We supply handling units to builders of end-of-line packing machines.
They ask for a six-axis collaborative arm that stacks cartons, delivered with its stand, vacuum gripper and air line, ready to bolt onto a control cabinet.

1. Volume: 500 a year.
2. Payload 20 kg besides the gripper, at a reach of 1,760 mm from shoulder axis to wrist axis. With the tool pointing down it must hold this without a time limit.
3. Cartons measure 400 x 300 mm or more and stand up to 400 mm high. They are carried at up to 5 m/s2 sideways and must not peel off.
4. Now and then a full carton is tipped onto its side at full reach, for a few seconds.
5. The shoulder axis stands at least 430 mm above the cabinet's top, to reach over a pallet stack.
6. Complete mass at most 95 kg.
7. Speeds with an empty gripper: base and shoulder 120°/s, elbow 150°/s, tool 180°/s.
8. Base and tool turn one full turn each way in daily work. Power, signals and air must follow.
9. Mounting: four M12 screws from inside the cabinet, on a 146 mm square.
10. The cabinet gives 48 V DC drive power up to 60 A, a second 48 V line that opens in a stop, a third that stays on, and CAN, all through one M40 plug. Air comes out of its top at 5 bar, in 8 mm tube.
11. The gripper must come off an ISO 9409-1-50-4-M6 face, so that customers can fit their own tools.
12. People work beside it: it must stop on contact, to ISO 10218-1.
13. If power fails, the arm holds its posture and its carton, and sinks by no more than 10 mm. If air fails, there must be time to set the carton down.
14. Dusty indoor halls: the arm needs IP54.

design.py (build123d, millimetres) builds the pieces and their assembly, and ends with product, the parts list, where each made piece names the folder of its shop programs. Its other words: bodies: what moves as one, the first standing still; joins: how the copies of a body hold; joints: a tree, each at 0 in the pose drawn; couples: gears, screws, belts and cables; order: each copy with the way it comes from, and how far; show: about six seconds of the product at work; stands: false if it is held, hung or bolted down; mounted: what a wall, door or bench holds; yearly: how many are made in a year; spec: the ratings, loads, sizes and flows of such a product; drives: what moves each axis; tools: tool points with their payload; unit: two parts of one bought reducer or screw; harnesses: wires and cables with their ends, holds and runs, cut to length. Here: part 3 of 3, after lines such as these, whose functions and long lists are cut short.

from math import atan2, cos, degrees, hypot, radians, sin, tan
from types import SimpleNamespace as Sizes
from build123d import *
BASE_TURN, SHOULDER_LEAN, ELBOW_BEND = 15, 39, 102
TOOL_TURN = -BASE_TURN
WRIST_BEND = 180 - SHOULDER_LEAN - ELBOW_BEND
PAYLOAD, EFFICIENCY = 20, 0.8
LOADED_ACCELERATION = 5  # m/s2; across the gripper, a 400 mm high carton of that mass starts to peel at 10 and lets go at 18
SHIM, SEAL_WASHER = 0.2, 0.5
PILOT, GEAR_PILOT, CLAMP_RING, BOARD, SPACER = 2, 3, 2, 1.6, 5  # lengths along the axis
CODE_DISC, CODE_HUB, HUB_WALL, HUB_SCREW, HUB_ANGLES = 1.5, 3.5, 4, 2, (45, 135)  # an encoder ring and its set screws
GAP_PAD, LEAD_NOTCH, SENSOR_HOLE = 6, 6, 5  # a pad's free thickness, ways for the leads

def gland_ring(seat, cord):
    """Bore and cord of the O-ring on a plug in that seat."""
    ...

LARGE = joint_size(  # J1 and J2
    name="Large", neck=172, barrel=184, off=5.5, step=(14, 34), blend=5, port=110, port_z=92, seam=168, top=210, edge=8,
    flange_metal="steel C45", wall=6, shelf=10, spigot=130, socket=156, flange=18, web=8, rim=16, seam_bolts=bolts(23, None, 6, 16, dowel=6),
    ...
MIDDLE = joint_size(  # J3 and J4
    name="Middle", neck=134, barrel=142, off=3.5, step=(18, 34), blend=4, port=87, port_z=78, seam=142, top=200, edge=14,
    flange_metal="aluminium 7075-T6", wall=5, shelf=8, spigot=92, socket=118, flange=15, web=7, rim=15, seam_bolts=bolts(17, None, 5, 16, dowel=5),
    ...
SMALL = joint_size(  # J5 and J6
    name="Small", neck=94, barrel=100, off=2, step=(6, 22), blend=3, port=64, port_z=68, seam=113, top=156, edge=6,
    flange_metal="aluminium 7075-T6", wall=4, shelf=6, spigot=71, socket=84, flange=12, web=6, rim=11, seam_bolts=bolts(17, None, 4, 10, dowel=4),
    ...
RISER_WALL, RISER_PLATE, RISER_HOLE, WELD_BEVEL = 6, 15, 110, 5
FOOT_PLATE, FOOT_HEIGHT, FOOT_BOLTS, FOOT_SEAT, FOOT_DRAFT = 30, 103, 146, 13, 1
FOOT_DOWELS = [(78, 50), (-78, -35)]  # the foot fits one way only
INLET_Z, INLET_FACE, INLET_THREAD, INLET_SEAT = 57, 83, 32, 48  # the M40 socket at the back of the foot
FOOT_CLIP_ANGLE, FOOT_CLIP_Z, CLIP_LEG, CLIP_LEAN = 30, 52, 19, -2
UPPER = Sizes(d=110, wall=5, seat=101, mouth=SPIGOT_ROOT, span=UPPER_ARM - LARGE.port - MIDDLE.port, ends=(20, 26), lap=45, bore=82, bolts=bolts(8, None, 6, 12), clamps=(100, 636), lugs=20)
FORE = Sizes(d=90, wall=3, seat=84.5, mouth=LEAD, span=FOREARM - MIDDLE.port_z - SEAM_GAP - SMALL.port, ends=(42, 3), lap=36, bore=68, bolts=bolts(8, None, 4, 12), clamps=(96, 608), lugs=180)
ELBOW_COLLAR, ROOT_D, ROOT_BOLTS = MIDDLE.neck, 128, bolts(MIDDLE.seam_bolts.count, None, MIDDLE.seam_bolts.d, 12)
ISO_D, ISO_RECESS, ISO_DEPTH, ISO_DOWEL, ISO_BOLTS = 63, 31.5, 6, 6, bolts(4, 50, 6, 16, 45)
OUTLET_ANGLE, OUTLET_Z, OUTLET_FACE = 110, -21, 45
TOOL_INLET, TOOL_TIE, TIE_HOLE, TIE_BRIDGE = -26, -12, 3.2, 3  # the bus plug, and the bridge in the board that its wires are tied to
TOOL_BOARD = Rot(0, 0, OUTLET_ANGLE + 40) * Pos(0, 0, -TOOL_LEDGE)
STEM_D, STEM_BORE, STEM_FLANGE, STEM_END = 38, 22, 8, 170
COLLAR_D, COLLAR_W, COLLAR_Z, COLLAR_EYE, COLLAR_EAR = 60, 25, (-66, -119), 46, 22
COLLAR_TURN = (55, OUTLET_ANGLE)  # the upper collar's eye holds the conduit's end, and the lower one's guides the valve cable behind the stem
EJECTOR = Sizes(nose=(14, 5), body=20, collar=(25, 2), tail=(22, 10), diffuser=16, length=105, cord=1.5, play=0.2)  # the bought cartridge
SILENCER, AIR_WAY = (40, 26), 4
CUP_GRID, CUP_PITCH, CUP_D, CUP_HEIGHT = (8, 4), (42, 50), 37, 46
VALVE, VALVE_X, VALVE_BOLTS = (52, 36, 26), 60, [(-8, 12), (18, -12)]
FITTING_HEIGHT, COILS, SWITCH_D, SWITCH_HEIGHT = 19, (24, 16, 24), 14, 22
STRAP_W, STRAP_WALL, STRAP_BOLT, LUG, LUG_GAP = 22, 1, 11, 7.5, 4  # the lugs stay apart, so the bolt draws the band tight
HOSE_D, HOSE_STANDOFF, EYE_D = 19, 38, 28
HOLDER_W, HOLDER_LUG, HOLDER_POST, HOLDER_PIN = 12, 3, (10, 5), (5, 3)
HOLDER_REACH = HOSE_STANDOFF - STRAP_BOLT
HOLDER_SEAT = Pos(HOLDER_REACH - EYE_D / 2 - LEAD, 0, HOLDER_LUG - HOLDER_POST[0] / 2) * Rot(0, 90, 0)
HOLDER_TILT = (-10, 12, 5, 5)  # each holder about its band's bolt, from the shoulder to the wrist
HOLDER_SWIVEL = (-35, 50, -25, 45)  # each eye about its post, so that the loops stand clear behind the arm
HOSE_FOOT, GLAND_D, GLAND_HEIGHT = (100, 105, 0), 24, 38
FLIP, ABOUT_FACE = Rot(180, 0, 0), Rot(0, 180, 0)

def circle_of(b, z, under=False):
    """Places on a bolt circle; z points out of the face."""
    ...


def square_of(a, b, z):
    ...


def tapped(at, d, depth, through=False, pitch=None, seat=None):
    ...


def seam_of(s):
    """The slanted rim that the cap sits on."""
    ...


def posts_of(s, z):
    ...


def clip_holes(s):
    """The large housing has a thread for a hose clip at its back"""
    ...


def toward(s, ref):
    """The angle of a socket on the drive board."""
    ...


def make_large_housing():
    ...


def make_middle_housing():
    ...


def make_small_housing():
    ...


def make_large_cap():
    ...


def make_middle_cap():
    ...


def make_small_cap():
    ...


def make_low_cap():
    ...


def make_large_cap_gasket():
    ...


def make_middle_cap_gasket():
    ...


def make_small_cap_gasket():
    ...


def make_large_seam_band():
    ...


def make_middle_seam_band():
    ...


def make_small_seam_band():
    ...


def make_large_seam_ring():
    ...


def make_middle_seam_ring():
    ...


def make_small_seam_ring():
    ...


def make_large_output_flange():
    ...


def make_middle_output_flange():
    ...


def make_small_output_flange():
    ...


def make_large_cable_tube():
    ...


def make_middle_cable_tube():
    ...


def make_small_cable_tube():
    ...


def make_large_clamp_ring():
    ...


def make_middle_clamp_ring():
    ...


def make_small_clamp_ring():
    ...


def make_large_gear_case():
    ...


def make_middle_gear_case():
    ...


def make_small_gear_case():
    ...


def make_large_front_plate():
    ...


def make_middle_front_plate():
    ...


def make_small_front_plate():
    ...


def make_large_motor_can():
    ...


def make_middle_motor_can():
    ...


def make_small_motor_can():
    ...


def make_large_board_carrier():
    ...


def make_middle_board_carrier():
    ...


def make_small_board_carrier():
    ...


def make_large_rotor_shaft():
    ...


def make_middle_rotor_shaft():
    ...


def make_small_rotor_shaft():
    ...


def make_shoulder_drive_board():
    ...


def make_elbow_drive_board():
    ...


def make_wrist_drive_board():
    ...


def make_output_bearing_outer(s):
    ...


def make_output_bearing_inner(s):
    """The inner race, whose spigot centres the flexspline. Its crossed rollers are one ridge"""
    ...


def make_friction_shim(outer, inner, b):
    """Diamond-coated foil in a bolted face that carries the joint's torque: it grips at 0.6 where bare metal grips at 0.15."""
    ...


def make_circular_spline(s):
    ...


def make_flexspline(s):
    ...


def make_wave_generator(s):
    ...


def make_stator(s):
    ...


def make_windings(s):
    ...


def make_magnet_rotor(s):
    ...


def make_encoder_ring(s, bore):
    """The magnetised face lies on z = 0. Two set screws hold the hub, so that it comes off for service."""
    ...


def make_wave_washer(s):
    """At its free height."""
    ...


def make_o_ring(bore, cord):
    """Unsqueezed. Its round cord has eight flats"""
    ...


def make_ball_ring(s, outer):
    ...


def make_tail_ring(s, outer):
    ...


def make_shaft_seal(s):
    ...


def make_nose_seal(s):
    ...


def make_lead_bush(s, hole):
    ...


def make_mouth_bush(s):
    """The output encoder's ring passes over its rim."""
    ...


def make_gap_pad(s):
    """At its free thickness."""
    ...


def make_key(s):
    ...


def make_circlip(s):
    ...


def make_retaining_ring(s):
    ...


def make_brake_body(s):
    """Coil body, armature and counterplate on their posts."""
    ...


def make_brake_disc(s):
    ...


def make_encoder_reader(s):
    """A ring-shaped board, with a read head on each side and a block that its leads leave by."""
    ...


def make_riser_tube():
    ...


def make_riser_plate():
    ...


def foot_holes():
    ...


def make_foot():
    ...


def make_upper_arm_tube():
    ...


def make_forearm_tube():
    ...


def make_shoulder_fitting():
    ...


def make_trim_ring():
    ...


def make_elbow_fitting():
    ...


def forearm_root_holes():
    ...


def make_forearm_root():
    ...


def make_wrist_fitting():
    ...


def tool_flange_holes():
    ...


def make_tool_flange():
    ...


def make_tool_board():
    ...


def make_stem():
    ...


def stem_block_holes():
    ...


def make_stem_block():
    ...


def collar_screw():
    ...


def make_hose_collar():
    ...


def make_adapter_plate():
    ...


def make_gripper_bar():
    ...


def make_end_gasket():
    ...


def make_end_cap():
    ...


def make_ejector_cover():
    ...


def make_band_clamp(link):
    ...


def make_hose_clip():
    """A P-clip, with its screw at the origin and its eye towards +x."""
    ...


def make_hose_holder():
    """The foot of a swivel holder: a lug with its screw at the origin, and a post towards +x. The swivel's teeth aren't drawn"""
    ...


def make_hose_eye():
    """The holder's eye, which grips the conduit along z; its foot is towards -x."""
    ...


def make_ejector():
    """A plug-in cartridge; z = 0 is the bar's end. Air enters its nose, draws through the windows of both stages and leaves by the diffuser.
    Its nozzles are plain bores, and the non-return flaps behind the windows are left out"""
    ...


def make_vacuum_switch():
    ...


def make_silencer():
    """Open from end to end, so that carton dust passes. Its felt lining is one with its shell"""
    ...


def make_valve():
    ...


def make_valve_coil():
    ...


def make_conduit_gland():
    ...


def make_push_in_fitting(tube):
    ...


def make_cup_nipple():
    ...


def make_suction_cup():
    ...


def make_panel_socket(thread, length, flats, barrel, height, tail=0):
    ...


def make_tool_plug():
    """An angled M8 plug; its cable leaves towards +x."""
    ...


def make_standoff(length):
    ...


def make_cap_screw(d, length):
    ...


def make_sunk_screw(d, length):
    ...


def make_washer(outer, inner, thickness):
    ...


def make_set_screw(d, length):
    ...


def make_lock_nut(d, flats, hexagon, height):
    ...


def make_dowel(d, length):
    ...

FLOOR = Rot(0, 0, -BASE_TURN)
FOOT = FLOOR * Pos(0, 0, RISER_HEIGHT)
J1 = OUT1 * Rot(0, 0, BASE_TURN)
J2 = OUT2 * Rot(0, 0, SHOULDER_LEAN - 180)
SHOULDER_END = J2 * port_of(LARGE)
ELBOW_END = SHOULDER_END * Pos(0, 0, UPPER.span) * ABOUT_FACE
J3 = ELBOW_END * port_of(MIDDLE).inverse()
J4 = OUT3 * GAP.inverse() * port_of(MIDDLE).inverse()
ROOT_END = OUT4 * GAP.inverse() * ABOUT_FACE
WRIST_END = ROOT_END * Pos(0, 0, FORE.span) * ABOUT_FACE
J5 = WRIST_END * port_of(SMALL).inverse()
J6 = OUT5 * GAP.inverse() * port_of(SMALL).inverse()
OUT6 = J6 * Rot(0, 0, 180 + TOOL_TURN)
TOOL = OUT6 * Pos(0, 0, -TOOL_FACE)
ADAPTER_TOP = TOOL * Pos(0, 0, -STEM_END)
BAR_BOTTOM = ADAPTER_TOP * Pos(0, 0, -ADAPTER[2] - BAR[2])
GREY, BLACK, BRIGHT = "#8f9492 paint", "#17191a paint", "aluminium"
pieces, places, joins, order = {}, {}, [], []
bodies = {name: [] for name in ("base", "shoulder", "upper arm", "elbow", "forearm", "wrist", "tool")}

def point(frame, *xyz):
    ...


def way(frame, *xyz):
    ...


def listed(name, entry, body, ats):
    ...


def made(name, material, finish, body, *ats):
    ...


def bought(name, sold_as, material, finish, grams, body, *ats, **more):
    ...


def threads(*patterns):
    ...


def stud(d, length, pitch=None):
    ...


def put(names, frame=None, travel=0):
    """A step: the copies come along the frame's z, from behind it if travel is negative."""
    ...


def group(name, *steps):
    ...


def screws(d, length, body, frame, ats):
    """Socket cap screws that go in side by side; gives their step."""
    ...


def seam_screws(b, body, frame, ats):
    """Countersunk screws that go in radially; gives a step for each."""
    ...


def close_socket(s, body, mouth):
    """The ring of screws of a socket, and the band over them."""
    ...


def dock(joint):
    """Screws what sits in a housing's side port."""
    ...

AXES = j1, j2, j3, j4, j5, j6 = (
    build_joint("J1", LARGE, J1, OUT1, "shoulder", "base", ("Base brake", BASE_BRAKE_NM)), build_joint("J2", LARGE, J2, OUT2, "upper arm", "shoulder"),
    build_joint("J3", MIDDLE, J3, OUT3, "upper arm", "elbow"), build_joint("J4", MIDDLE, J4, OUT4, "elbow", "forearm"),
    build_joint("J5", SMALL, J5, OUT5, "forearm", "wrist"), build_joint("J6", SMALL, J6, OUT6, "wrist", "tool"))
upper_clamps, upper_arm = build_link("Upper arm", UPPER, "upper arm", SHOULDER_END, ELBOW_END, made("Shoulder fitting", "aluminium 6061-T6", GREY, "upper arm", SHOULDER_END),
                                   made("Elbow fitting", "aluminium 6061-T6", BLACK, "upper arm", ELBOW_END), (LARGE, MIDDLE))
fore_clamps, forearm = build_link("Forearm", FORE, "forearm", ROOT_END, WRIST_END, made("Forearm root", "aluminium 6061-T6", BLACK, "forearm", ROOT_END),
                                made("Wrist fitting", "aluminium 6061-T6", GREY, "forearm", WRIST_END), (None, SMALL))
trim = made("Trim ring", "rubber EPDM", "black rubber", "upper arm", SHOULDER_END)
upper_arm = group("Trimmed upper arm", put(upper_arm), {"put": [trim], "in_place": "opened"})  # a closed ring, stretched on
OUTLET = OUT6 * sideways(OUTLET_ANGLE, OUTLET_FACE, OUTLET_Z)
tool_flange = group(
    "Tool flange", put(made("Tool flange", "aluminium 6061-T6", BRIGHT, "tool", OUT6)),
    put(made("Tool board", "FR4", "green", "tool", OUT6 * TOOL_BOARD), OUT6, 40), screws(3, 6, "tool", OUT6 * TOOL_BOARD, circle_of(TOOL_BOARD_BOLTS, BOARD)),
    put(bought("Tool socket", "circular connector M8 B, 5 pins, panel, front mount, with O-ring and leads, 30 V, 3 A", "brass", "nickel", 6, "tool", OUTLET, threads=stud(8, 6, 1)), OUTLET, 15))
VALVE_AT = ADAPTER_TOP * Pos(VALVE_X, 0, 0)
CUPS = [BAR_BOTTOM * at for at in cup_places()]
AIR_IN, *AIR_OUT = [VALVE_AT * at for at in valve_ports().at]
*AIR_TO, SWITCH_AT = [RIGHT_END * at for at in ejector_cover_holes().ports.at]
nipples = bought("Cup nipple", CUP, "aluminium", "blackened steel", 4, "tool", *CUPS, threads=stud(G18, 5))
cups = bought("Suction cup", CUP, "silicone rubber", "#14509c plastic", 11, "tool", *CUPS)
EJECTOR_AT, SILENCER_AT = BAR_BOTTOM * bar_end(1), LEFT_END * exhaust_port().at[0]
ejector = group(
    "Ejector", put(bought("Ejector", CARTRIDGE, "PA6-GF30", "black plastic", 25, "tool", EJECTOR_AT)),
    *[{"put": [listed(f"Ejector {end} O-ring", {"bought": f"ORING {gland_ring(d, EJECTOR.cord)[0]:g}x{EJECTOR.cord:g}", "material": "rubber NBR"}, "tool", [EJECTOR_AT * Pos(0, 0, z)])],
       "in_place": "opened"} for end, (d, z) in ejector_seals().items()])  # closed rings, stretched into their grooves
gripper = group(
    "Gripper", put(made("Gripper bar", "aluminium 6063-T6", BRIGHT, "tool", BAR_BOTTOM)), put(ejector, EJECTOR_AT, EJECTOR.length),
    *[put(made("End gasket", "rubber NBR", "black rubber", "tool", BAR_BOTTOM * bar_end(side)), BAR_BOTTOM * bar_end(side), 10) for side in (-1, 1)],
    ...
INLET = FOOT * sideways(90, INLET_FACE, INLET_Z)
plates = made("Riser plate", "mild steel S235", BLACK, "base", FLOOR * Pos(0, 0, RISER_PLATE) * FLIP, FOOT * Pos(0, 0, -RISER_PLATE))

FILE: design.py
riser = made("Riser tube", "mild steel S235", BLACK, "base", FLOOR * Pos(0, 0, RISER_PLATE))
foot = made("Foot", "aluminium A356", GREY, "base", FOOT)
dowels = listed("Foot dowel", {"bought": "ISO2338 8x20"}, "base", [FOOT * Pos(x, y, -12) for x, y in FOOT_DOWELS])
foot_steps = close_socket(LARGE, "base", FOOT * Pos(0, 0, FOOT_HEIGHT))
joins += [[plate, riser, "weld"] for plate in plates] + [[dowel, plates[1], "press"] for dowel in dowels]
order += [put(plates[0]), put(riser, FLOOR, 20), put(plates[1], FLOOR, 20), put(dowels, FLOOR, 20), put(foot, FLOOR, 20),
          screws(12, 30, "base", FOOT, square_of(FOOT_BOLTS, FOOT_BOLTS, FOOT_PLATE - FOOT_SEAT)),
          put(bought("Supply socket", "circular connector M40, 4 power and 4 signal pins, earth on the shell, panel, front mount M32 x 1.5, with O-ring and leads, 70 A", "zinc", "nickel", 190,
                     "base", INLET, threads=stud(INLET_THREAD, 9, 1.5)), INLET, 20),
          put(j1.whole, J1, 40), *foot_steps]

# The arm, from the base out
for coming, frame, travel, joint in ((j2.whole, J2, 40, j1), (upper_arm, SHOULDER_END, 40, j2), (j3.whole, ELBOW_END, -40, j3), (j4.whole, J3, -40, j4)):
    order.append(put(coming, frame, travel))
    dock(joint)
order += [put(forearm, J4, -40), *seam_screws(ROOT_BOLTS, "forearm", ROOT_END, forearm_root_holes()[0].at)]
for frame, joint in ((WRIST_END, j5), (J5, j6)):
    order.append(put(joint.whole, frame, -40))
    dock(joint)
order += [put(tool_flange, J6, -40), *seam_screws(SMALL.seam_bolts, "tool", OUT6, tool_flange_holes().seam.at)]
for joint in AXES:
    s, rim = joint.s, joint.at * seam_of(joint.s)
    gasket = made(f"{s.name} cap gasket", "foam", "#6f7472 plastic", joint.fixed, rim)
    joins.append([gasket, joint.shell, "glue"])  # closed-cell, self-adhesive
    order += [put(gasket, joint.at, 100), put(made("Low cap" if joint is j6 else f"{s.name} cap", "PC-ABS", "#8f9492 plastic", joint.fixed, joint.at), joint.at, 100),
              put(listed("Sealing washer", {"bought": "NYLON M3"}, joint.fixed, [joint.at * at for at in posts_of(s, s.boss_z + PILOT)]), joint.at, 20),
              screws(3, 6, joint.fixed, joint.at, posts_of(s, s.boss_z + PILOT + SEAL_WASHER))]

# Stem, collars and gripper
COLLARS = [TOOL * Pos(0, 0, z) * Rot(0, 0, angle) for z, angle in zip(COLLAR_Z, COLLAR_TURN)]
TOOL_PLUG = OUTLET * Pos(0, 0, 4)

tool_dowel = listed("Tool dowel", {"bought": "ISO2338 6x12"}, "tool", [TOOL * Pos(ISO_BOLTS.circle / 2, 0, -6)])
stem = made("Stem", "aluminium 6061-T6", BRIGHT, "tool", TOOL)
collars = made("Hose collar", "acetal (POM)", "black plastic", "tool", *COLLARS)
joins += [[tool_dowel, stem, "press"]] + [[collar, stem, "clamp"] for collar in collars]
order += [put(group("Stem and dowel", put(stem), put(tool_dowel, TOOL, 15)), TOOL, -20), screws(6, 16, "tool", TOOL, circle_of(ISO_BOLTS, -STEM_FLANGE, under=True))]
for collar, at in zip(collars, COLLARS):
    nut_at = at * collar_screw() * Pos(0, 0, -COLLAR_EAR) * FLIP
    order += [put(collar, TOOL, -STEM_END), screws(5, 30, "tool", at, [collar_screw()]), put(listed("Lock nut M5", {"bought": "ISO7040 M5"}, "tool", [nut_at]), nut_at, 20)]
order += [put(gripper, TOOL, -60), screws(8, 20, "tool", ADAPTER_TOP, stem_block_holes()[1].at),
          put(bought("Tool plug", "circular connector M8 B, 5 pins, angled cable plug, field-wireable", "PA6", "black plastic", 8, "tool", TOOL_PLUG,
                     threads=threads(tapped([Pos(0, 0, 5)], 8, 5, pitch=1))), OUTLET, 15)]
pieces["Tool socket"]["threads"].append({"male": True, "d": 8, "pitch": 1, "from": [0, 0, 3], "to": [0, 0, 9]})

# Hose holders, on the outer side of each link
EYES = []
HOLDER = f"swivel holder for {HOSE_D} mm conduit, with an M6 lug; a fine ratchet keeps its eye as it is set"
BANDS = [(link, body, at) for link, body, clamps in ((UPPER, "upper arm", upper_clamps), (FORE, "forearm", fore_clamps)) for at in clamps]
for (link, body, at), tilt, swivel in zip(BANDS, HOLDER_TILT, HOLDER_SWIVEL):
    bolt = at * Pos(link.d / 2 + STRAP_BOLT, 0, 0) * Rot(0, tilt, 0)
    head_at, nut_at = (bolt * Rot(angle, 0, 0) * Pos(0, 0, LUG_GAP / 2 + LUG + leg) for angle, leg in ((90, HOLDER_LUG), (-90, 0)))
    eye_at = head_at * FLIP * Pos(HOLDER_REACH, 0, HOLDER_SEAT.position.Z) * Rot(90 + swivel, 0, 0)
    holder, eye = bought("Hose holder", HOLDER, "PA6", "black plastic", 2, body, head_at * FLIP), bought("Hose eye", HOLDER, "PA6", "black plastic", 5, body, eye_at)
    EYES.append((eye, eye_at))
    order += [put([holder, eye], head_at, 30), screws(6, 30, body, head_at, [Location()]), put(listed("Lock nut M6", {"bought": "ISO7040 M6"}, body, [nut_at]), nut_at, 20)]
CLIPS = [FOOT * foot_holes().clip.at[0] * Pos(0, 0, 0.4) * Rot(0, 0, CLIP_LEAN), J1 * clip_holes(LARGE)[0].at[0] * Pos(0, 0, 1)]
order.append(put(listed("Washer", {"bought": "ISO7089 M5"}, "shoulder", [CLIPS[1] * Pos(0, 0, -1)]), CLIPS[1], 10))
for body, at in zip(("base", "shoulder"), CLIPS):
    order += [put(bought("Hose clip", f"P-clip {HOSE_D} x 12, stainless, M5", "stainless steel 304", "stainless steel", 14, body, at), at, 20), screws(5, 10, body, at, [Pos(0, 0, 2)])]
GLAND = Pos(HOSE_FOOT)
gland = bought("Conduit gland", f"bulkhead push-in fitting, 8 mm tube, with a gland for {HOSE_D} mm conduit, 10 bar", "PA6", "black plastic", 20, "base", GLAND)
order.append(put(gland, GLAND, 20))
SPARE = J2 * clip_holes(LARGE)[0].at[0]  # J2 needs no clip, and its thread is stopped
order.append(put(listed("Set screw M5x5", {"bought": "ISO4026 M5x5"}, "upper arm", [SPARE]), SPARE, 10))


# ---- Wiring. A drive board's sockets: bus (J1 by the cable tube, J2 by the port), motor, brake, encoder, winding thermistor, and at the elbow the wrist's fused outlet (J7)
def bus_size(poles, gauge, amps, tie):
    """poles: wires and contacts side by side in each pole; amps: of the breaker or fuse before them; tie: from a post's middle to the bundle's."""
    return Sizes(pins=(*["+48V"] * poles, "SAFE", "CANH", *["GND"] * poles, "AUX", "CANL"), gauge=gauge, amps=amps, tie=tie)


TRUNK, WRIST_BUS = bus_size(8, "1.0 mm2", 60, 8), bus_size(5, "AWG22", 20, 5.5)
TIE_HEIGHT = 11  # at least, above a board: the bundle bends away below its tie
TOOL_BUS = ("AUX", "GND", "CANH", "CANL")
WIRING = {
    "Large": Sizes(inlet="J1", buses=dict(J1=TRUNK, J2=TRUNK), fused=None, phases={3: "U", 6: "U", 2: "V", 5: "V", 1: "W", 4: "W"}, gauge=12,
                   leads=dict(motor=77, brake=68, encoder=62, thermistor=84, J1=62, J2=56)),
    "Middle": Sizes(inlet="J2", buses=dict(J1=TRUNK, J2=TRUNK, J7=WRIST_BUS), fused="J7", phases={2: "U", 4: "V", 1: "W"}, gauge=14,
                    leads=dict(motor=119, brake=69, encoder=55, thermistor=86, J1=62, J2=52, J7=44)),
    "Small": Sizes(inlet="J2", buses=dict(J1=WRIST_BUS, J2=WRIST_BUS), fused=None, phases={3: "U", 2: "V", 1: "W"}, gauge=18,
                   leads=dict(motor=85, brake=58, encoder=39, thermistor=74, J1=42, J2=34))}
BRAKE_PINS = ("+48V_BRAKE", "BRAKE")
ENCODER_PINS = ("+3V3", "GND", "SCK", "MISO", "CS1", "CS2")
THERMISTOR_PINS = ("WINDING", "GND")
TOOL_PINS = ("+24V", "SUCK", "GND", "BLOW", "HELD")
FINE, THIN = "AWG28 {} PTFE", "AWG24 {} PTFE"
# Fine-stranded, thin-walled robot wire. A whole turn twists it 1730 degrees a metre in J1 and J2, where it bears 1910, and 2560 in J5 and J6, where it bears 2990
TORSION, SIGNAL_GAUGE = "{} {} PTFE flex", "AWG24"
COLOURS = {"+48V": "red", "+48V_BRAKE": "red", "SAFE": "orange", "AUX": "brown", "+3V3": "orange", "GND": "black", "CANH": "yellow", "CANL": "green", "U": "brown", "V": "black", "W": "grey",
           "BRAKE": "blue", "SCK": "white", "MISO": "violet", "CS1": "blue", "CS2": "grey", "WINDING": "white"}
M8_COLOURS = dict(zip(TOOL_PINS, ("brown", "white", "blue", "black", "grey")))  # the usual cores of an M8 lead

# Rails. The cabinet is left out; its supply, fuses, chopper and stop circuit are assumed. Three 48 V lines and the CAN pair
# come through the M40 socket, whose shell earths the foot, and pass from board to board:
#   +48V for the bridges alone, behind a 60 A breaker and two contactors. As far as J4 a pole has eight wires of 1 mm2 (62 A in the bundle) and eight 9 A contacts.
#        The chopper stays on the arm's side of the contactors, and each board has a clamp diode.
#        J4 hangs on J3's unfused outlet. Only J5 and J6 lie behind the slow 20 A fuse of J4's socket J7 (five AWG22 and five 6 A contacts a pole).
#   SAFE for brake coils and gate drivers alone: 1 A, behind a slow 2 A fuse and the safety relay. No bridge can feed it.
#   AUX for controllers, encoders and the tool: 0.8 A, behind a 2 A fuse. It stays on in a stop.
#   The stop button brakes the arm by its motors, then opens both SAFE and +48V: torque ends and the brakes close, whatever a controller does.
#   The cabinet's release key feeds SAFE and AUX from its battery, so that one brake at a time can be lifted without drive power.
#   On each drive board: 12 V, 0.1 A for the gate drivers from SAFE; 3.3 V, 0.2 A for controller and encoders from AUX.
#   On the tool board, from AUX: 12 V and 3.3 V, and 24 V, 1 A for the gripper, out through the M8 socket.
# In every joint, from its own drive board:
#   motor: three half bridges, socket J3, harness "motor"; rated and peak 40 and 56 A in J1 and J2 (two wires a phase),
#          18 and 29 A in J3 and J4, 7.5 and 12.5 A in J5 and J6; at top speed the windings make 44, 43 and 41 V between lines
#   brake: low-side switch on SAFE behind a 1 A fuse, 0.3 A to lift, then pulsed down to half, socket J4, harness "brake";
#          the coil empties against 36 V of Zener diodes, so the brake closes in about 30 ms whether SAFE or the switch opens
#   motor and output encoder: the controller's SPI, socket J5, harness "encoder"
#   winding thermistor: socket J6, harness "thermistor"; it and a second one at the bridges cut the current back
# Suction and blow-off valves: low-side switches on the tool board, 24 V, 0.1 A, harnesses "Tool outlet" and "Valve cable".
# Vacuum switch: the tool board's input HELD, by "Switch cable" and the same two. The arm lifts only while it is on, and stops when it goes off.
harnesses = []


def polar(frame, angle, radius, z):
    return point(frame * Rot(0, 0, angle), radius, 0, z)


def unit_leads(joint, name, unit, ref, radius, z, pitch, plug_height, wires):
    """A unit's own leads: out sideways, up past the board's edge, and down into their socket, or without plug_height in from the side."""
    s, (x, y) = joint.s, joint.s.sockets[ref]
    frame = joint.at * Rot(0, 0, toward(s, ref))
    lane, crest = max(s.board_d / 2 + 1.5, hypot(x, y) + 10) + pitch, s.board_z + BOARD + plug_height + 4 + 1.5 * pitch
    lead = [(lane, min(z + 4, s.deck_z + 2)), (lane, crest - 8), ((lane + hypot(x, y)) / 2, crest)] if plug_height else [(lane, z + 4), (lane + 10, s.board_z - 18), (lane + 16, s.board_z)]
    harnesses.append({
        "name": f"{joint.name} {name}", "after": joint.posts[0],
        "ends": {"unit": {"on": unit, "by": "lead", "at": point(frame, radius, 0, z), "out": way(frame, 1, 0, 0), "row": way(frame, 0, 1, 0), "pitch": pitch},
                 "drive": {"board": joint.board, "ref": ref, "fitted_in_place": unit == joint.windings}},
        "runs": [{"via": ["unit", WIRING[s.name].leads[name], *[point(frame, r, 0, height) for r, height in lead], "drive"], "dressed": True}],
        "wires": [[net, f"unit.{k}", f"drive.{pin}", size.format(COLOURS[net]), amps] for k, (net, pin, size, amps) in enumerate(wires, 1)]})


def bus_pins(s, ref):
    w = WIRING[s.name]
    return [net + "_OUT" if net == "+48V" and ref == w.fused else net for net in w.buses[ref].pins]


def bus_end(joint, ref, post, side, height, via):
    """A bus plug on a drive board, whose housing goes on after threading. Its wires are tied to a post, which keeps pull and twist off the contacts."""
    s, w, hold = joint.s, WIRING[joint.s.name], f"{joint.name} post"
    return Sizes(end={"board": joint.board, "ref": ref, "fitted_in_place": True, "keyed": "by labels; like bus sockets have one pin order, so a swap does no damage"}, pins=bus_pins(s, ref),
                 holds={hold: {"tie": joint.posts[post], "at": point(joint.at * posts_of(s, s.board_z + height)[post], side * w.buses[ref].tie, 0, 0), "along": way(joint.at)}},
                 via=[w.leads[ref], hold, *[point(joint.at, *p) for p in via]])


def by_tube(joint, ref="J1", post=1):
    """From a board's socket, down the cable tube and on along the axis past the flange: this whole stretch takes the twist."""
    s = joint.s
    return bus_end(joint, ref, post, -1, 0.75 * s.post, [(0, 0, z) for z in (s.board_z + s.post / 3, s.can_z, -s.web, -1.5 * s.flange)])


def by_port(joint):
    """From a board's socket J2, down past brake and motor, to the middle of the side port."""
    s = joint.s
    return bus_end(joint, "J2", 0, 1, max(s.post / 2, TIE_HEIGHT), [(0, s.carrier_d / 2 + s.wall + 1, s.deck_z), (0, s.carrier_d / 2 + s.wall + 1, s.brake_z), (0, s.port - s.flange - 8, s.port_z)])


def bus(name, after, first, second, length, amps, gauge, **cover):
    """One section of the bus, as fine-stranded wires that twist in the cable tube. It is threaded as its outer joint is brought up."""
    wires = []
    for net in dict.fromkeys(TRUNK.pins):
        pairs = list(zip(*([k for k, n in enumerate(end.pins, 1) if n.startswith(net)] for end in (first, second))))
        size, load = (gauge, round(amps / len(pairs), 2)) if len(pairs) > 1 else (SIGNAL_GAUGE, 0.05 if "CAN" in net else min(amps, 1))
        kind = TORSION.format(size, COLOURS[net]) + " twisted pair" * ("CAN" in net)
        wires += [[net if first.pins[a - 1] == net else f"{first.pins[a - 1]}>{net}", f"a.{a}", f"b.{b}", kind, load] for a, b in pairs]
    (lead_a, hold_a, *way_a), (lead_b, hold_b, *way_b) = first.via, second.via
    runs = [["a", lead_a, hold_a], {"via": [hold_a, length, *way_a, *way_b[::-1], hold_b], **cover}, [hold_b, lead_b, "b"]]
    harnesses.append({"name": name, "after": after, "ends": {"a": first.end, "b": second.end}, "holds": {**first.holds, **second.holds}, "runs": runs, "wires": wires})


for joint in AXES:
    s, w = joint.s, WIRING[joint.s.name]
    pitch, height = {"Large": (1.7, 0), "Middle": (2.5, 29), "Small": (1.8, 17)}[s.name]
    unit_leads(joint, "motor", joint.windings, "J3", (s.stator - 5) / 2, s.lead_z, pitch, height,
               [(phase, pin, f"AWG{w.gauge} {{}} PTFE", 3 * s.amps / len(w.phases)) for pin, phase in w.phases.items()])
    unit_leads(joint, "brake", joint.brake, "J4", s.brake_d / 2, s.brake_lead_z, 1.2, 8, [(net, k, THIN, 0.3) for k, net in enumerate(BRAKE_PINS, 1)])
    unit_leads(joint, "encoder", joint.reader, "J5", s.reader_d / 2 - 1, s.deck_z + 2, 1, 5 if s is SMALL else 8, [(net, k, FINE, 0.05) for k, net in enumerate(ENCODER_PINS, 1)])
    unit_leads(joint, "thermistor", joint.windings, "J6", (s.stator - 5) / 2, s.lead_z, 1, 8, [(net, k, FINE, 0.01) for k, net in enumerate(THERMISTOR_PINS, 1)])

supply = Sizes(end={"on": "Supply socket-1", "by": "lead", "at": point(INLET, 0, 0, -9), "out": way(INLET, 0, 0, -1), "pins": {str(k + 1): polar(INLET, 360 * k / len(TRUNK.pins), 6, -9) for k in range(len(TRUNK.pins))}},
               pins=TRUNK.pins, holds={"tab": {"tie": "Supply socket-1", "at": point(INLET, 2.8, 0, -35), "along": way(INLET)}}, via=[26, "tab", point(FOOT, 0, 20, INLET_Z + 3)])
tool_inlet = Sizes(end={"board": "Tool board-1", "ref": "J1", "after": "Tool board-1"}, pins=TOOL_BUS, via=[7.5, "bridge"],
                   holds={"bridge": {"tie": "Tool board-1", "at": point(OUT6 * TOOL_BOARD, TOOL_TIE, 0, BOARD + 2.2), "along": way(OUT6 * TOOL_BOARD, 1, 0, 0), "after": "Tool board-1"}})
bus("Bus to J1", j1.whole, supply, by_tube(j1), 313, TRUNK.amps, TRUNK.gauge)
bus("Bus to J2", j2.whole, by_port(j1), by_tube(j2), 368, TRUNK.amps, TRUNK.gauge)
bus("Bus to J3", j3.whole, by_port(j2), by_port(j3), 1026, 54, TRUNK.gauge, cover="braid")
bus("Bus to J4", j4.whole, by_tube(j3), by_port(j4), 338, 35, TRUNK.gauge)
bus("Bus to J5", j5.whole, by_tube(j4, "J7", 0), by_port(j5), 1007, 16, WRIST_BUS.gauge, cover="braid")
bus("Bus to J6", j6.whole, by_tube(j5), by_port(j6), 235, 8, WRIST_BUS.gauge)
bus("Bus to tool", tool_flange, by_tube(j6), tool_inlet, 199, 0.6, SIGNAL_GAUGE)

# From the tool board to the M8 socket, and from its plug through the lower collar's eye to the valve
harnesses.append({
    "name": "Tool outlet", "after": "Tool socket-1",
    "ends": {"board": {"board": "Tool board-1", "ref": "J2", "fitted_in_place": True},
             "socket": {"on": "Tool socket-1", "by": "lead", "at": point(OUTLET, 0, 0, -6), "out": way(OUTLET, 0, 0, -1), "row": way(OUTLET, 0, 1, 0), "pitch": 1}},
    "runs": [{"via": ["board", 26, "socket"], "dressed": True}],
    "wires": [[net, f"board.{k}", f"socket.{k}", FINE.format(M8_COLOURS[net]), 0.2] for k, net in enumerate(TOOL_PINS, 1)]})
harnesses.append({
    "name": "Valve cable",
    "ends": {"plug": {"on": "Tool socket-1", "drawn": "Tool plug-1", "by": "M8 5", "at": point(TOOL_PLUG, 16, 0, 12), "out": way(TOOL_PLUG, 1, 0, 0), "fitted_in_place": True},
             "valve": {"on": "Valve-1", "by": "lead", "at": point(VALVE_AT, -16, VALVE[1] / 2, VALVE[2] / 2), "out": way(VALVE_AT, 0, 1, 0)}},
    "holds": {"tape": {"by": "tape", "on": collars[0], "at": polar(TOOL, OUTLET_ANGLE, COLLAR_D / 2 + 2, COLLAR_Z[0] + COLLAR_W / 2), "along": way(TOOL)}},
    "runs": [["plug", 73, "tape", 168, *[point(COLLARS[1], COLLAR_EYE, 0, z) for z in (COLLAR_W, 0)], point(TOOL, 15, 52, -152), "valve"]],
    "cables": [{"kind": "white 5x0.14 PUR sensor cable", "d": 3.5, "from": "plug", "to": "valve", "cores": [[net, str(k), str(k), M8_COLOURS[net], 0.2] for k, net in enumerate(TOOL_PINS, 1)]}]})
SENSOR_TERMINAL = VALVE_AT * Pos(20, 4, VALVE[2])
harnesses.append({
    "name": "Switch cable",
    "ends": {"switch": {"on": "Vacuum switch-1", "by": "lead", "at": point(SWITCH_AT, 0, 0, SWITCH_HEIGHT), "out": way(SWITCH_AT)},
             "valve": {"on": "Valve-1", "by": "M5 3", "at": point(SENSOR_TERMINAL), "out": way(SENSOR_TERMINAL)}},
    "runs": [["switch", 145, point(Pos((SWITCH_AT.position + SENSOR_TERMINAL.position) / 2), 0, 0, 65), "valve"]],
    "cables": [{"kind": "white 3x0.14 PUR sensor cable", "d": 3.5, "from": "switch", "to": "valve",
                "cores": [[net, str(k), str(k), colour, 0.02] for k, (net, colour) in enumerate((("+24V", "brown"), ("GND", "blue"), ("HELD", "black")), 1)]}]})


# Air: the supply hose in its black conduit along the arm, and two white tubes from the valve to the ejector
def air_end(fitting, at):
    return {"on": fitting, "by": "fitting", "at": point(at, 0, 0, FITTING_HEIGHT), "out": way(at)}


for k, (name, start, end) in enumerate(zip(("Suction tube", "Blow-off tube"), AIR_OUT, AIR_TO), 1):
    crest = (start.position + end.position) / 2 + Vector(0, 0, 85)
    harnesses.append({"name": name, "ends": {"valve": air_end(f"Push-in fitting 6 mm-{k}", start), "ejector": air_end(f"Push-in fitting 6 mm-{k + 2}", end)},
                      "runs": [["valve", 180, point(Pos(crest)), "ejector"]], "cables": [{"kind": "white PU hose 6x4", "d": 6, "from": "valve", "to": "ejector"}]})
# Each loop, given as its length and the way it is led, is long enough to wind round its joints to both ends of their ranges. Near those ends it bends
# tighter than the conduit is rated for and wears sooner. The loops stand out across the arm's plane: one in front of the foot, three behind the arm
CONDUIT, HOSE_RISE = "conduit 14", [358, [100, 100, 270]]
BASE_LOOP = [940, [155, -130, 350], [235, -290, 345], [315, -370, 315], [305, -270, 310], [190, -100, 340]]
SHOULDER_LOOP = [1480, [10, 170, 350], [-95, 340, 190], [-255, 500, 180], [-280, 480, 440], [-70, 270, 610]]
ELBOW_LOOP = [970, [405, 270, 1220], [415, 385, 1360], [485, 410, 1450], [585, 300, 1380], [675, 150, 1240]]
WRIST_LOOP = [900, [1120, 150, 710], [1185, 335, 670], [1240, 470, 620], [1230, 430, 540], [1180, 260, 480]]
UPPER_RUN, FORE_RUN = [547, [240, 165, 895]], [527, [900, 30, 910]]
harnesses.append({
    "name": "Air hose",
    "ends": {"cabinet": {"on": gland, "by": "fitting", "at": point(GLAND, 0, 0, GLAND_HEIGHT), "out": way(GLAND)}, "valve": air_end("Push-in fitting 8 mm-1", AIR_IN)},
    "holds": {**{f"clip{k}": {"by": f"Hose clip-{k}", "at": point(at, CLIP_LEG, 0, HOSE_D / 2 + 2), "along": way(at, 0, 1, 0)} for k, at in enumerate(CLIPS, 1)},
              **{f"eye{k}": {"by": eye, "at": point(at), "along": way(at)} for k, (eye, at) in enumerate(EYES, 1)},
              "collar": {"by": collars[0], "at": point(COLLARS[0], COLLAR_EYE, 0, COLLAR_W / 2), "along": way(TOOL)}},
    "runs": [{"cover": CONDUIT, "via": ["cabinet", *HOSE_RISE, "clip1", *BASE_LOOP, "clip2", *SHOULDER_LOOP, "eye1", *UPPER_RUN, "eye2", *ELBOW_LOOP, "eye3", *FORE_RUN, "eye4",
                                        *WRIST_LOOP, "collar"]}, ["collar", 85, "valve"]],
    "cables": [{"kind": "black PU hose 8x5.5", "d": 8, "from": "cabinet", "to": "valve"}]})

if __name__ == "__main__":
    copies = lambda piece, name: [at * piece for at in places[name]]
    assembly = Compound(children=[
        *copies(make_large_housing(), "Large housing"),  # Large housing
        *copies(make_large_gear_case(), "Large gear case"),  # Large gear case
        *copies(make_large_front_plate(), "Large front plate"),  # Large front plate
        *copies(make_large_motor_can(), "Large motor can"),  # Large motor can
        *copies(make_large_board_carrier(), "Large board carrier"),  # Large board carrier
        *copies(make_large_rotor_shaft(), "Large rotor shaft"),  # Large rotor shaft
        *copies(make_large_output_flange(), "Large output flange"),  # Large output flange
        *copies(make_large_cable_tube(), "Large cable tube"),  # Large cable tube
        *copies(make_large_clamp_ring(), "Large clamp ring"),  # Large clamp ring
        *copies(make_shoulder_drive_board(), "Shoulder drive board"),  # Shoulder drive board
        *copies(make_middle_housing(), "Middle housing"),  # Middle housing
        *copies(make_middle_gear_case(), "Middle gear case"),  # Middle gear case
        *copies(make_middle_front_plate(), "Middle front plate"),  # Middle front plate
        *copies(make_middle_motor_can(), "Middle motor can"),  # Middle motor can
        *copies(make_middle_board_carrier(), "Middle board carrier"),  # Middle board carrier
        *copies(make_middle_rotor_shaft(), "Middle rotor shaft"),  # Middle rotor shaft
        *copies(make_middle_output_flange(), "Middle output flange"),  # Middle output flange
        *copies(make_middle_cable_tube(), "Middle cable tube"),  # Middle cable tube
        *copies(make_middle_clamp_ring(), "Middle clamp ring"),  # Middle clamp ring
        *copies(make_elbow_drive_board(), "Elbow drive board"),  # Elbow drive board
        *copies(make_small_housing(), "Small housing"),  # Small housing
        *copies(make_small_gear_case(), "Small gear case"),  # Small gear case
        *copies(make_small_front_plate(), "Small front plate"),  # Small front plate
        *copies(make_small_motor_can(), "Small motor can"),  # Small motor can
        *copies(make_small_board_carrier(), "Small board carrier"),  # Small board carrier
        *copies(make_small_rotor_shaft(), "Small rotor shaft"),  # Small rotor shaft
        *copies(make_small_output_flange(), "Small output flange"),  # Small output flange
        *copies(make_small_cable_tube(), "Small cable tube"),  # Small cable tube
        *copies(make_small_clamp_ring(), "Small clamp ring"),  # Small clamp ring
        *copies(make_wrist_drive_board(), "Wrist drive board"),  # Wrist drive board
        *copies(make_shoulder_fitting(), "Shoulder fitting"),  # Shoulder fitting
        *copies(make_elbow_fitting(), "Elbow fitting"),  # Elbow fitting
        *copies(make_upper_arm_tube(), "Upper arm tube"),  # Upper arm tube
        *copies(make_forearm_root(), "Forearm root"),  # Forearm root
        *copies(make_wrist_fitting(), "Wrist fitting"),  # Wrist fitting
        *copies(make_forearm_tube(), "Forearm tube"),  # Forearm tube
        *copies(make_trim_ring(), "Trim ring"),  # Trim ring
        *copies(make_tool_flange(), "Tool flange"),  # Tool flange
        *copies(make_tool_board(), "Tool board"),  # Tool board
        *copies(make_gripper_bar(), "Gripper bar"),  # Gripper bar
        *copies(make_end_gasket(), "End gasket"),  # End gasket
        *copies(make_end_cap(), "End cap"),  # End cap
        *copies(make_ejector_cover(), "Ejector cover"),  # Ejector cover
        *copies(make_adapter_plate(), "Adapter plate"),  # Adapter plate
        *copies(make_stem_block(), "Stem block"),  # Stem block
        *copies(make_riser_plate(), "Riser plate"),  # Riser plate
        *copies(make_riser_tube(), "Riser tube"),  # Riser tube
        *copies(make_foot(), "Foot"),  # Foot
        *copies(make_large_seam_band(), "Large seam band"),  # Large seam band
        *copies(make_large_seam_ring(), "Large seam ring"),  # Large seam ring
        *copies(make_middle_seam_band(), "Middle seam band"),  # Middle seam band
        *copies(make_middle_seam_ring(), "Middle seam ring"),  # Middle seam ring
        *copies(make_small_seam_band(), "Small seam band"),  # Small seam band
        *copies(make_small_seam_ring(), "Small seam ring"),  # Small seam ring
        *copies(make_large_cap_gasket(), "Large cap gasket"),  # Large cap gasket
        *copies(make_large_cap(), "Large cap"),  # Large cap
        *copies(make_middle_cap_gasket(), "Middle cap gasket"),  # Middle cap gasket
        *copies(make_middle_cap(), "Middle cap"),  # Middle cap
        *copies(make_small_cap_gasket(), "Small cap gasket"),  # Small cap gasket
        *copies(make_small_cap(), "Small cap"),  # Small cap
        *copies(make_low_cap(), "Low cap"),  # Low cap
        *copies(make_stem(), "Stem"),  # Stem
        *copies(make_hose_collar(), "Hose collar"),  # Hose collar
        *copies(make_output_bearing_outer(LARGE), "Large output bearing outer ring"),  # Large output bearing outer ring
        *copies(make_output_bearing_inner(LARGE), "Large output bearing inner ring"),  # Large output bearing inner ring
        *copies(make_circular_spline(LARGE), "Large circular spline"),  # Large circular spline
        *copies(make_flexspline(LARGE), "Large flexspline"),  # Large flexspline
        *copies(make_wave_generator(LARGE), "Large wave generator"),  # Large wave generator
        *copies(make_stator(LARGE), "Large stator"),  # Large stator
        *copies(make_windings(LARGE), "Large windings"),  # Large windings
        *copies(make_magnet_rotor(LARGE), "Large magnet rotor"),  # Large magnet rotor
        *copies(make_ball_ring(LARGE, True), "Large shaft bearing outer ring"),  # Large shaft bearing outer ring
        *copies(make_ball_ring(LARGE, False), "Large shaft bearing inner ring"),  # Large shaft bearing inner ring
        *copies(make_shaft_seal(LARGE), "Large shaft seal"),  # Large shaft seal
        *copies(make_nose_seal(LARGE), "Large nose seal"),  # Large nose seal
        *copies(make_tail_ring(LARGE, True), "Large tail bearing outer ring"),  # Large tail bearing outer ring
        *copies(make_tail_ring(LARGE, False), "Large tail bearing inner ring"),  # Large tail bearing inner ring
        *copies(make_mouth_bush(LARGE), "Large mouth bush"),  # Large mouth bush
        *copies(make_gap_pad(LARGE), "Large gap pad"),  # Large gap pad
        *copies(make_dowel(LARGE.seam_bolts.dowel, 2 * LARGE.seam_bolts.dowel), "Large seam dowel"),  # Large seam dowel
        *copies(make_lead_bush(LARGE, LARGE.lead_hole), "Large lead bush"),  # Large lead bush
        *copies(make_lead_bush(LARGE, SENSOR_HOLE), "Large sensor lead bush"),  # Large sensor lead bush
        *copies(make_key(LARGE), "Large key"),  # Large key
        *copies(make_circlip(LARGE), "Large circlip"),  # Large circlip
        *copies(make_retaining_ring(LARGE), "Large retaining ring"),  # Large retaining ring
        *copies(make_o_ring(*LARGE.o_rings["hub"]), "Large hub O-ring"),  # Large hub O-ring
        *copies(make_o_ring(*LARGE.o_rings["case"]), "Large case O-ring"),  # Large case O-ring
        *copies(make_o_ring(*LARGE.o_rings["spline"]), "Large spline O-ring"),  # Large spline O-ring
        *copies(make_o_ring(*LARGE.o_rings["seam"]), "Large seam O-ring"),  # Large seam O-ring
        *copies(make_wave_washer(LARGE), "Large wave washer"),  # Large wave washer
        *copies(make_friction_shim(*LARGE.shims["flange"]), "Large flange shim"),  # Large flange shim
        *copies(make_friction_shim(*LARGE.shims["cup"]), "Large cup shim"),  # Large cup shim
        *copies(make_friction_shim(*LARGE.shims["shelf"]), "Large shelf shim"),  # Large shelf shim
        *copies(make_friction_shim(*LARGE.shims["spline"]), "Large spline shim"),  # Large spline shim
        *copies(make_brake_body(LARGE), "Base brake"),  # Base brake
        *copies(make_brake_disc(LARGE), "Base brake disc"),  # Base brake disc
        *copies(make_brake_body(LARGE), "Large brake"),  # Large brake
        *copies(make_brake_disc(LARGE), "Large brake disc"),  # Large brake disc
        *copies(make_encoder_ring(LARGE, LARGE.seat - 1), "Large motor encoder ring"),  # Large motor encoder ring
        *copies(make_encoder_ring(LARGE, LARGE.tube - 1), "Large output encoder ring"),  # Large output encoder ring
        *copies(make_encoder_reader(LARGE), "Large encoder reader"),  # Large encoder reader

        *copies(make_output_bearing_outer(MIDDLE), "Middle output bearing outer ring"),  # Middle output bearing outer ring
        *copies(make_output_bearing_inner(MIDDLE), "Middle output bearing inner ring"),  # Middle output bearing inner ring
        *copies(make_circular_spline(MIDDLE), "Middle circular spline"),  # Middle circular spline
        *copies(make_flexspline(MIDDLE), "Middle flexspline"),  # Middle flexspline
        *copies(make_wave_generator(MIDDLE), "Middle wave generator"),  # Middle wave generator
        *copies(make_stator(MIDDLE), "Middle stator"),  # Middle stator
        *copies(make_windings(MIDDLE), "Middle windings"),  # Middle windings
        *copies(make_magnet_rotor(MIDDLE), "Middle magnet rotor"),  # Middle magnet rotor
        *copies(make_ball_ring(MIDDLE, True), "Middle shaft bearing outer ring"),  # Middle shaft bearing outer ring
        *copies(make_ball_ring(MIDDLE, False), "Middle shaft bearing inner ring"),  # Middle shaft bearing inner ring
        *copies(make_shaft_seal(MIDDLE), "Middle shaft seal"),  # Middle shaft seal
        *copies(make_nose_seal(MIDDLE), "Middle nose seal"),  # Middle nose seal
        *copies(make_tail_ring(MIDDLE, True), "Middle tail bearing outer ring"),  # Middle tail bearing outer ring
        *copies(make_tail_ring(MIDDLE, False), "Middle tail bearing inner ring"),  # Middle tail bearing inner ring
        *copies(make_mouth_bush(MIDDLE), "Middle mouth bush"),  # Middle mouth bush
        *copies(make_gap_pad(MIDDLE), "Middle gap pad"),  # Middle gap pad
        *copies(make_dowel(MIDDLE.seam_bolts.dowel, 2 * MIDDLE.seam_bolts.dowel), "Middle seam dowel"),  # Middle seam dowel
        *copies(make_lead_bush(MIDDLE, MIDDLE.lead_hole), "Middle lead bush"),  # Middle lead bush
        *copies(make_lead_bush(MIDDLE, SENSOR_HOLE), "Middle sensor lead bush"),  # Middle sensor lead bush
        *copies(make_key(MIDDLE), "Middle key"),  # Middle key
        *copies(make_circlip(MIDDLE), "Middle circlip"),  # Middle circlip
        *copies(make_retaining_ring(MIDDLE), "Middle retaining ring"),  # Middle retaining ring
        *copies(make_o_ring(*MIDDLE.o_rings["hub"]), "Middle hub O-ring"),  # Middle hub O-ring
        *copies(make_o_ring(*MIDDLE.o_rings["case"]), "Middle case O-ring"),  # Middle case O-ring
        *copies(make_o_ring(*MIDDLE.o_rings["spline"]), "Middle spline O-ring"),  # Middle spline O-ring
        *copies(make_o_ring(*MIDDLE.o_rings["seam"]), "Middle seam O-ring"),  # Middle seam O-ring
        *copies(make_wave_washer(MIDDLE), "Middle wave washer"),  # Middle wave washer
        *copies(make_friction_shim(*MIDDLE.shims["flange"]), "Middle flange shim"),  # Middle flange shim
        *copies(make_friction_shim(*MIDDLE.shims["cup"]), "Middle cup shim"),  # Middle cup shim
        *copies(make_friction_shim(*MIDDLE.shims["shelf"]), "Middle shelf shim"),  # Middle shelf shim
        *copies(make_friction_shim(*MIDDLE.shims["spline"]), "Middle spline shim"),  # Middle spline shim
        *copies(make_brake_body(MIDDLE), "Middle brake"),  # Middle brake
        *copies(make_brake_disc(MIDDLE), "Middle brake disc"),  # Middle brake disc
        *copies(make_encoder_ring(MIDDLE, MIDDLE.seat - 1), "Middle motor encoder ring"),  # Middle motor encoder ring
        *copies(make_encoder_ring(MIDDLE, MIDDLE.tube - 1), "Middle output encoder ring"),  # Middle output encoder ring
        *copies(make_encoder_reader(MIDDLE), "Middle encoder reader"),  # Middle encoder reader
        *copies(make_output_bearing_outer(SMALL), "Small output bearing outer ring"),  # Small output bearing outer ring
        *copies(make_output_bearing_inner(SMALL), "Small output bearing inner ring"),  # Small output bearing inner ring
        *copies(make_circular_spline(SMALL), "Small circular spline"),  # Small circular spline
        *copies(make_flexspline(SMALL), "Small flexspline"),  # Small flexspline
        *copies(make_wave_generator(SMALL), "Small wave generator"),  # Small wave generator
        *copies(make_stator(SMALL), "Small stator"),  # Small stator
        *copies(make_windings(SMALL), "Small windings"),  # Small windings
        *copies(make_magnet_rotor(SMALL), "Small magnet rotor"),  # Small magnet rotor
        *copies(make_ball_ring(SMALL, True), "Small shaft bearing outer ring"),  # Small shaft bearing outer ring
        *copies(make_ball_ring(SMALL, False), "Small shaft bearing inner ring"),  # Small shaft bearing inner ring
        *copies(make_shaft_seal(SMALL), "Small shaft seal"),  # Small shaft seal
        *copies(make_nose_seal(SMALL), "Small nose seal"),  # Small nose seal
        *copies(make_tail_ring(SMALL, True), "Small tail bearing outer ring"),  # Small tail bearing outer ring
        *copies(make_tail_ring(SMALL, False), "Small tail bearing inner ring"),  # Small tail bearing inner ring
        *copies(make_mouth_bush(SMALL), "Small mouth bush"),  # Small mouth bush
        *copies(make_gap_pad(SMALL), "Small gap pad"),  # Small gap pad
        *copies(make_dowel(SMALL.seam_bolts.dowel, 2 * SMALL.seam_bolts.dowel), "Small seam dowel"),  # Small seam dowel
        *copies(make_lead_bush(SMALL, SMALL.lead_hole), "Small lead bush"),  # Small lead bush
        *copies(make_lead_bush(SMALL, SENSOR_HOLE), "Small sensor lead bush"),  # Small sensor lead bush
        *copies(make_key(SMALL), "Small key"),  # Small key
        *copies(make_circlip(SMALL), "Small circlip"),  # Small circlip
        *copies(make_retaining_ring(SMALL), "Small retaining ring"),  # Small retaining ring
        *copies(make_o_ring(*SMALL.o_rings["hub"]), "Small hub O-ring"),  # Small hub O-ring
        *copies(make_o_ring(*SMALL.o_rings["case"]), "Small case O-ring"),  # Small case O-ring
        *copies(make_o_ring(*SMALL.o_rings["spline"]), "Small spline O-ring"),  # Small spline O-ring
        *copies(make_o_ring(*SMALL.o_rings["seam"]), "Small seam O-ring"),  # Small seam O-ring
        *copies(make_wave_washer(SMALL), "Small wave washer"),  # Small wave washer
        *copies(make_friction_shim(*SMALL.shims["flange"]), "Small flange shim"),  # Small flange shim
        *copies(make_friction_shim(*SMALL.shims["cup"]), "Small cup shim"),  # Small cup shim
        *copies(make_friction_shim(*SMALL.shims["shelf"]), "Small shelf shim"),  # Small shelf shim
        *copies(make_friction_shim(*SMALL.shims["spline"]), "Small spline shim"),  # Small spline shim
        *copies(make_brake_body(SMALL), "Small brake"),  # Small brake
        *copies(make_brake_disc(SMALL), "Small brake disc"),  # Small brake disc
        *copies(make_encoder_ring(SMALL, SMALL.seat - 1), "Small motor encoder ring"),  # Small motor encoder ring
        *copies(make_encoder_ring(SMALL, SMALL.tube - 1), "Small output encoder ring"),  # Small output encoder ring
        *copies(make_encoder_reader(SMALL), "Small encoder reader"),  # Small encoder reader
        *copies(make_band_clamp(UPPER), "Upper arm band clamp"),  # Upper arm band clamp
        *copies(make_band_clamp(FORE), "Forearm band clamp"),  # Forearm band clamp
        *copies(make_panel_socket(8, 6, 10, 8, 9), "Tool socket"),  # Tool socket
        *copies(make_cup_nipple(), "Cup nipple"),  # Cup nipple
        *copies(make_suction_cup(), "Suction cup"),  # Suction cup
        *copies(make_ejector(), "Ejector"),  # Ejector
        *copies(make_o_ring(*gland_ring(EJECTOR.nose[0], EJECTOR.cord)), "Ejector nose O-ring"),  # Ejector nose O-ring
        *copies(make_o_ring(*gland_ring(EJECTOR.tail[0], EJECTOR.cord)), "Ejector tail O-ring"),  # Ejector tail O-ring
        *copies(make_silencer(), "Silencer"),  # Silencer
        *copies(make_valve(), "Valve"),  # Valve
        *copies(make_valve_coil(), "Valve coil"),  # Valve coil
        *copies(make_vacuum_switch(), "Vacuum switch"),  # Vacuum switch
        *copies(make_conduit_gland(), "Conduit gland"),  # Conduit gland
        *copies(make_push_in_fitting(8), "Push-in fitting 8 mm"),  # Push-in fitting 8 mm
        *copies(make_push_in_fitting(6), "Push-in fitting 6 mm"),  # Push-in fitting 6 mm
        *copies(make_dowel(8, 20), "Foot dowel"),  # Foot dowel
        *copies(make_panel_socket(INLET_THREAD, 9, 41, 40, 28, 30), "Supply socket"),  # Supply socket
        *copies(make_washer(7, 3.2, SEAL_WASHER), "Sealing washer"),  # Sealing washer
        *copies(make_dowel(6, 12), "Tool dowel"),  # Tool dowel
        *copies(make_tool_plug(), "Tool plug"),  # Tool plug
        *copies(make_hose_holder(), "Hose holder"),  # Hose holder
        *copies(make_hose_eye(), "Hose eye"),  # Hose eye
        *copies(make_washer(10, 5.3, 1), "Washer"),  # Washer
        *copies(make_hose_clip(), "Hose clip"),  # Hose clip
        *copies(make_cap_screw(4, 25), "Screw M4x25"),  # Screw M4x25
        *copies(make_cap_screw(4, 30), "Screw M4x30"),  # Screw M4x30
        *copies(make_cap_screw(2, 6), "Screw M2x6"),  # Screw M2x6
        *copies(make_cap_screw(10, 25), "Screw M10x25"),  # Screw M10x25
        *copies(make_cap_screw(6, 40), "Screw M6x40"),  # Screw M6x40
        *copies(make_cap_screw(8, 50), "Screw M8x50"),  # Screw M8x50
        *copies(make_cap_screw(10, 20), "Screw M10x20"),  # Screw M10x20
        *copies(make_standoff(SPACER), "Standoff M3x5"),  # Standoff M3x5
        *copies(make_standoff(30), "Standoff M3x30"),  # Standoff M3x30
        *copies(make_cap_screw(8, 20), "Screw M8x20"),  # Screw M8x20
        *copies(make_cap_screw(5, 35), "Screw M5x35"),  # Screw M5x35
        *copies(make_cap_screw(6, 16), "Screw M6x16"),  # Screw M6x16
        *copies(make_standoff(35), "Standoff M3x35"),  # Standoff M3x35
        *copies(make_cap_screw(3, 20), "Screw M3x20"),  # Screw M3x20
        *copies(make_cap_screw(5, 12), "Screw M5x12"),  # Screw M5x12
        *copies(make_cap_screw(3, 25), "Screw M3x25"),  # Screw M3x25
        *copies(make_standoff(SMALL.post), "Standoff M3x15"),  # Standoff M3x15
        *copies(make_sunk_screw(6, 12), "Sunk screw M6x12"),  # Sunk screw M6x12
        *copies(make_sunk_screw(5, 12), "Sunk screw M5x12"),  # Sunk screw M5x12
        *copies(make_sunk_screw(4, 12), "Sunk screw M4x12"),  # Sunk screw M4x12
        *copies(make_cap_screw(3, 6), "Screw M3x6"),  # Screw M3x6
        *copies(make_cap_screw(4, 16), "Screw M4x16"),  # Screw M4x16
        *copies(make_cap_screw(5, 16), "Screw M5x16"),  # Screw M5x16
        *copies(make_sunk_screw(6, 16), "Sunk screw M6x16"),  # Sunk screw M6x16
        *copies(make_cap_screw(12, 30), "Screw M12x30"),  # Screw M12x30
        *copies(make_sunk_screw(5, 16), "Sunk screw M5x16"),  # Sunk screw M5x16
        *copies(make_sunk_screw(4, 10), "Sunk screw M4x10"),  # Sunk screw M4x10
        *copies(make_cap_screw(5, 30), "Screw M5x30"),  # Screw M5x30
        *copies(make_lock_nut(5, 8, 4.7, 6.2), "Lock nut M5"),  # Lock nut M5
        *copies(make_cap_screw(6, 30), "Screw M6x30"),  # Screw M6x30
        *copies(make_lock_nut(6, 10, 5.2, 7), "Lock nut M6"),  # Lock nut M6
        *copies(make_cap_screw(5, 10), "Screw M5x10"),  # Screw M5x10
        *copies(make_set_screw(5, 5), "Set screw M5x5"),  # Set screw M5x5
        *copies(make_set_screw(HUB_SCREW, HUB_WALL), "Set screw M2x4"),  # Set screw M2x4
    ])

HINGES = [(j1, "base", [0, 0, 1], BASE_TURN, 360), (j2, "shoulder", [0, 1, 0], SHOULDER_LEAN, 360), (j3, "upper arm", [0, 1, 0], ELBOW_BEND, 160),
          (j4, "elbow", way(J4, 0, 0, -1), 0, 360), (j5, "forearm", [0, 1, 0], WRIST_BEND, 360), (j6, "wrist", [0, 0, 1], TOOL_TURN, 360)]


def pose(base, shoulder, elbow, tool, seconds, roll=0):
    return {"move": {"J1": base, "J2": shoulder, "J3": elbow, "J4": roll, "J5": -shoulder - elbow, "J6": tool}, "seconds": seconds}


product = {
    "name": "Six-axis palletising cobot",
    "yearly": 500,
    "pieces": pieces,
    "bodies": bodies,
    "joins": joins,
    "joints": [{"name": j.name, "type": "hinge", "on": on, "moves": j.output if on == j.fixed else j.fixed, "at": point(j.at), "axis": axis, "range": [-reach - angle, reach - angle]}
               for j, on, axis, angle, reach in HINGES]
    + [{"name": j.rotor, "type": "hinge", "on": j.fixed, "moves": j.rotor, "at": point(j.at, 0, 0, j.s.stack_z), "axis": axis} for j, _, axis, *_ in HINGES],
    # The reducers' teeth aren't drawn
    "couples": [{"follows": j.rotor, "drive": j.name, "ratio": -j.s.ratio if on == j.fixed else j.s.ratio, "between": [j.cam, j.cup], "unit": True} for j, on, *_ in HINGES],
    "drives": [{"joint": j.name, "by": [j.stator, j.magnets], "rated": j.s.rated, "peak": j.s.peak, "speed": j.s.speed, "brake": True} for j in AXES],
    # Load diagram. With the tool plumb the payload is held without end at any reach: J2 gives 735 of its rated 819 N m and J3 263 of 281, and they accelerate on their peak.
    # With a tall carton tilted level, J2 (up to 860), J3 (390) and J5 (130) are over their rated torque and under their peak: so for seconds, or without end to 12 kg.
    "tools": [{"on": "Gripper bar-1", "at": point(BAR_BOTTOM, 0, 0, -CUP_HEIGHT), "payload_kg": PAYLOAD, "loaded_acceleration": LOADED_ACCELERATION}],
    "harnesses": harnesses,
    "order": order,
    "show": [pose(-10, -12, -6, -10, 0.6, 15), pose(-105, -14, 12, -90, 1.1), pose(-105, -2, 16, -90, 0.6), pose(-105, -20, 2, -90, 0.7),
             pose(-190, -8, -16, 0, 1.4), pose(-190, 5, -8, 0, 0.7), pose(-170, -20, -10, 60, 0.6, -15), pose(0, 0, 0, 0, 1.8)],
    "stands": False,
    "mounted": [plates[0], gland],  # both are screwed to the cabinet's top from inside, the riser by four M12
    "spec": {"grams": 64000 + 14000 + 4500, "volts": 48, "watts": 750, "ip": 54,
             "loads": [{"on": "Gripper bar-1", "newtons": 15 * PAYLOAD, "way": [0, 0, -1]}],  # the payload, lifted at half a g
             "flows": [{"of": "air", "bar": 0.7, "in": point(cup, 0, 0, 8), "out": point(SILENCER_AT, 0, 0, SILENCER[1] - 1), "bore": 3} for cup in CUPS[:1]]},
}
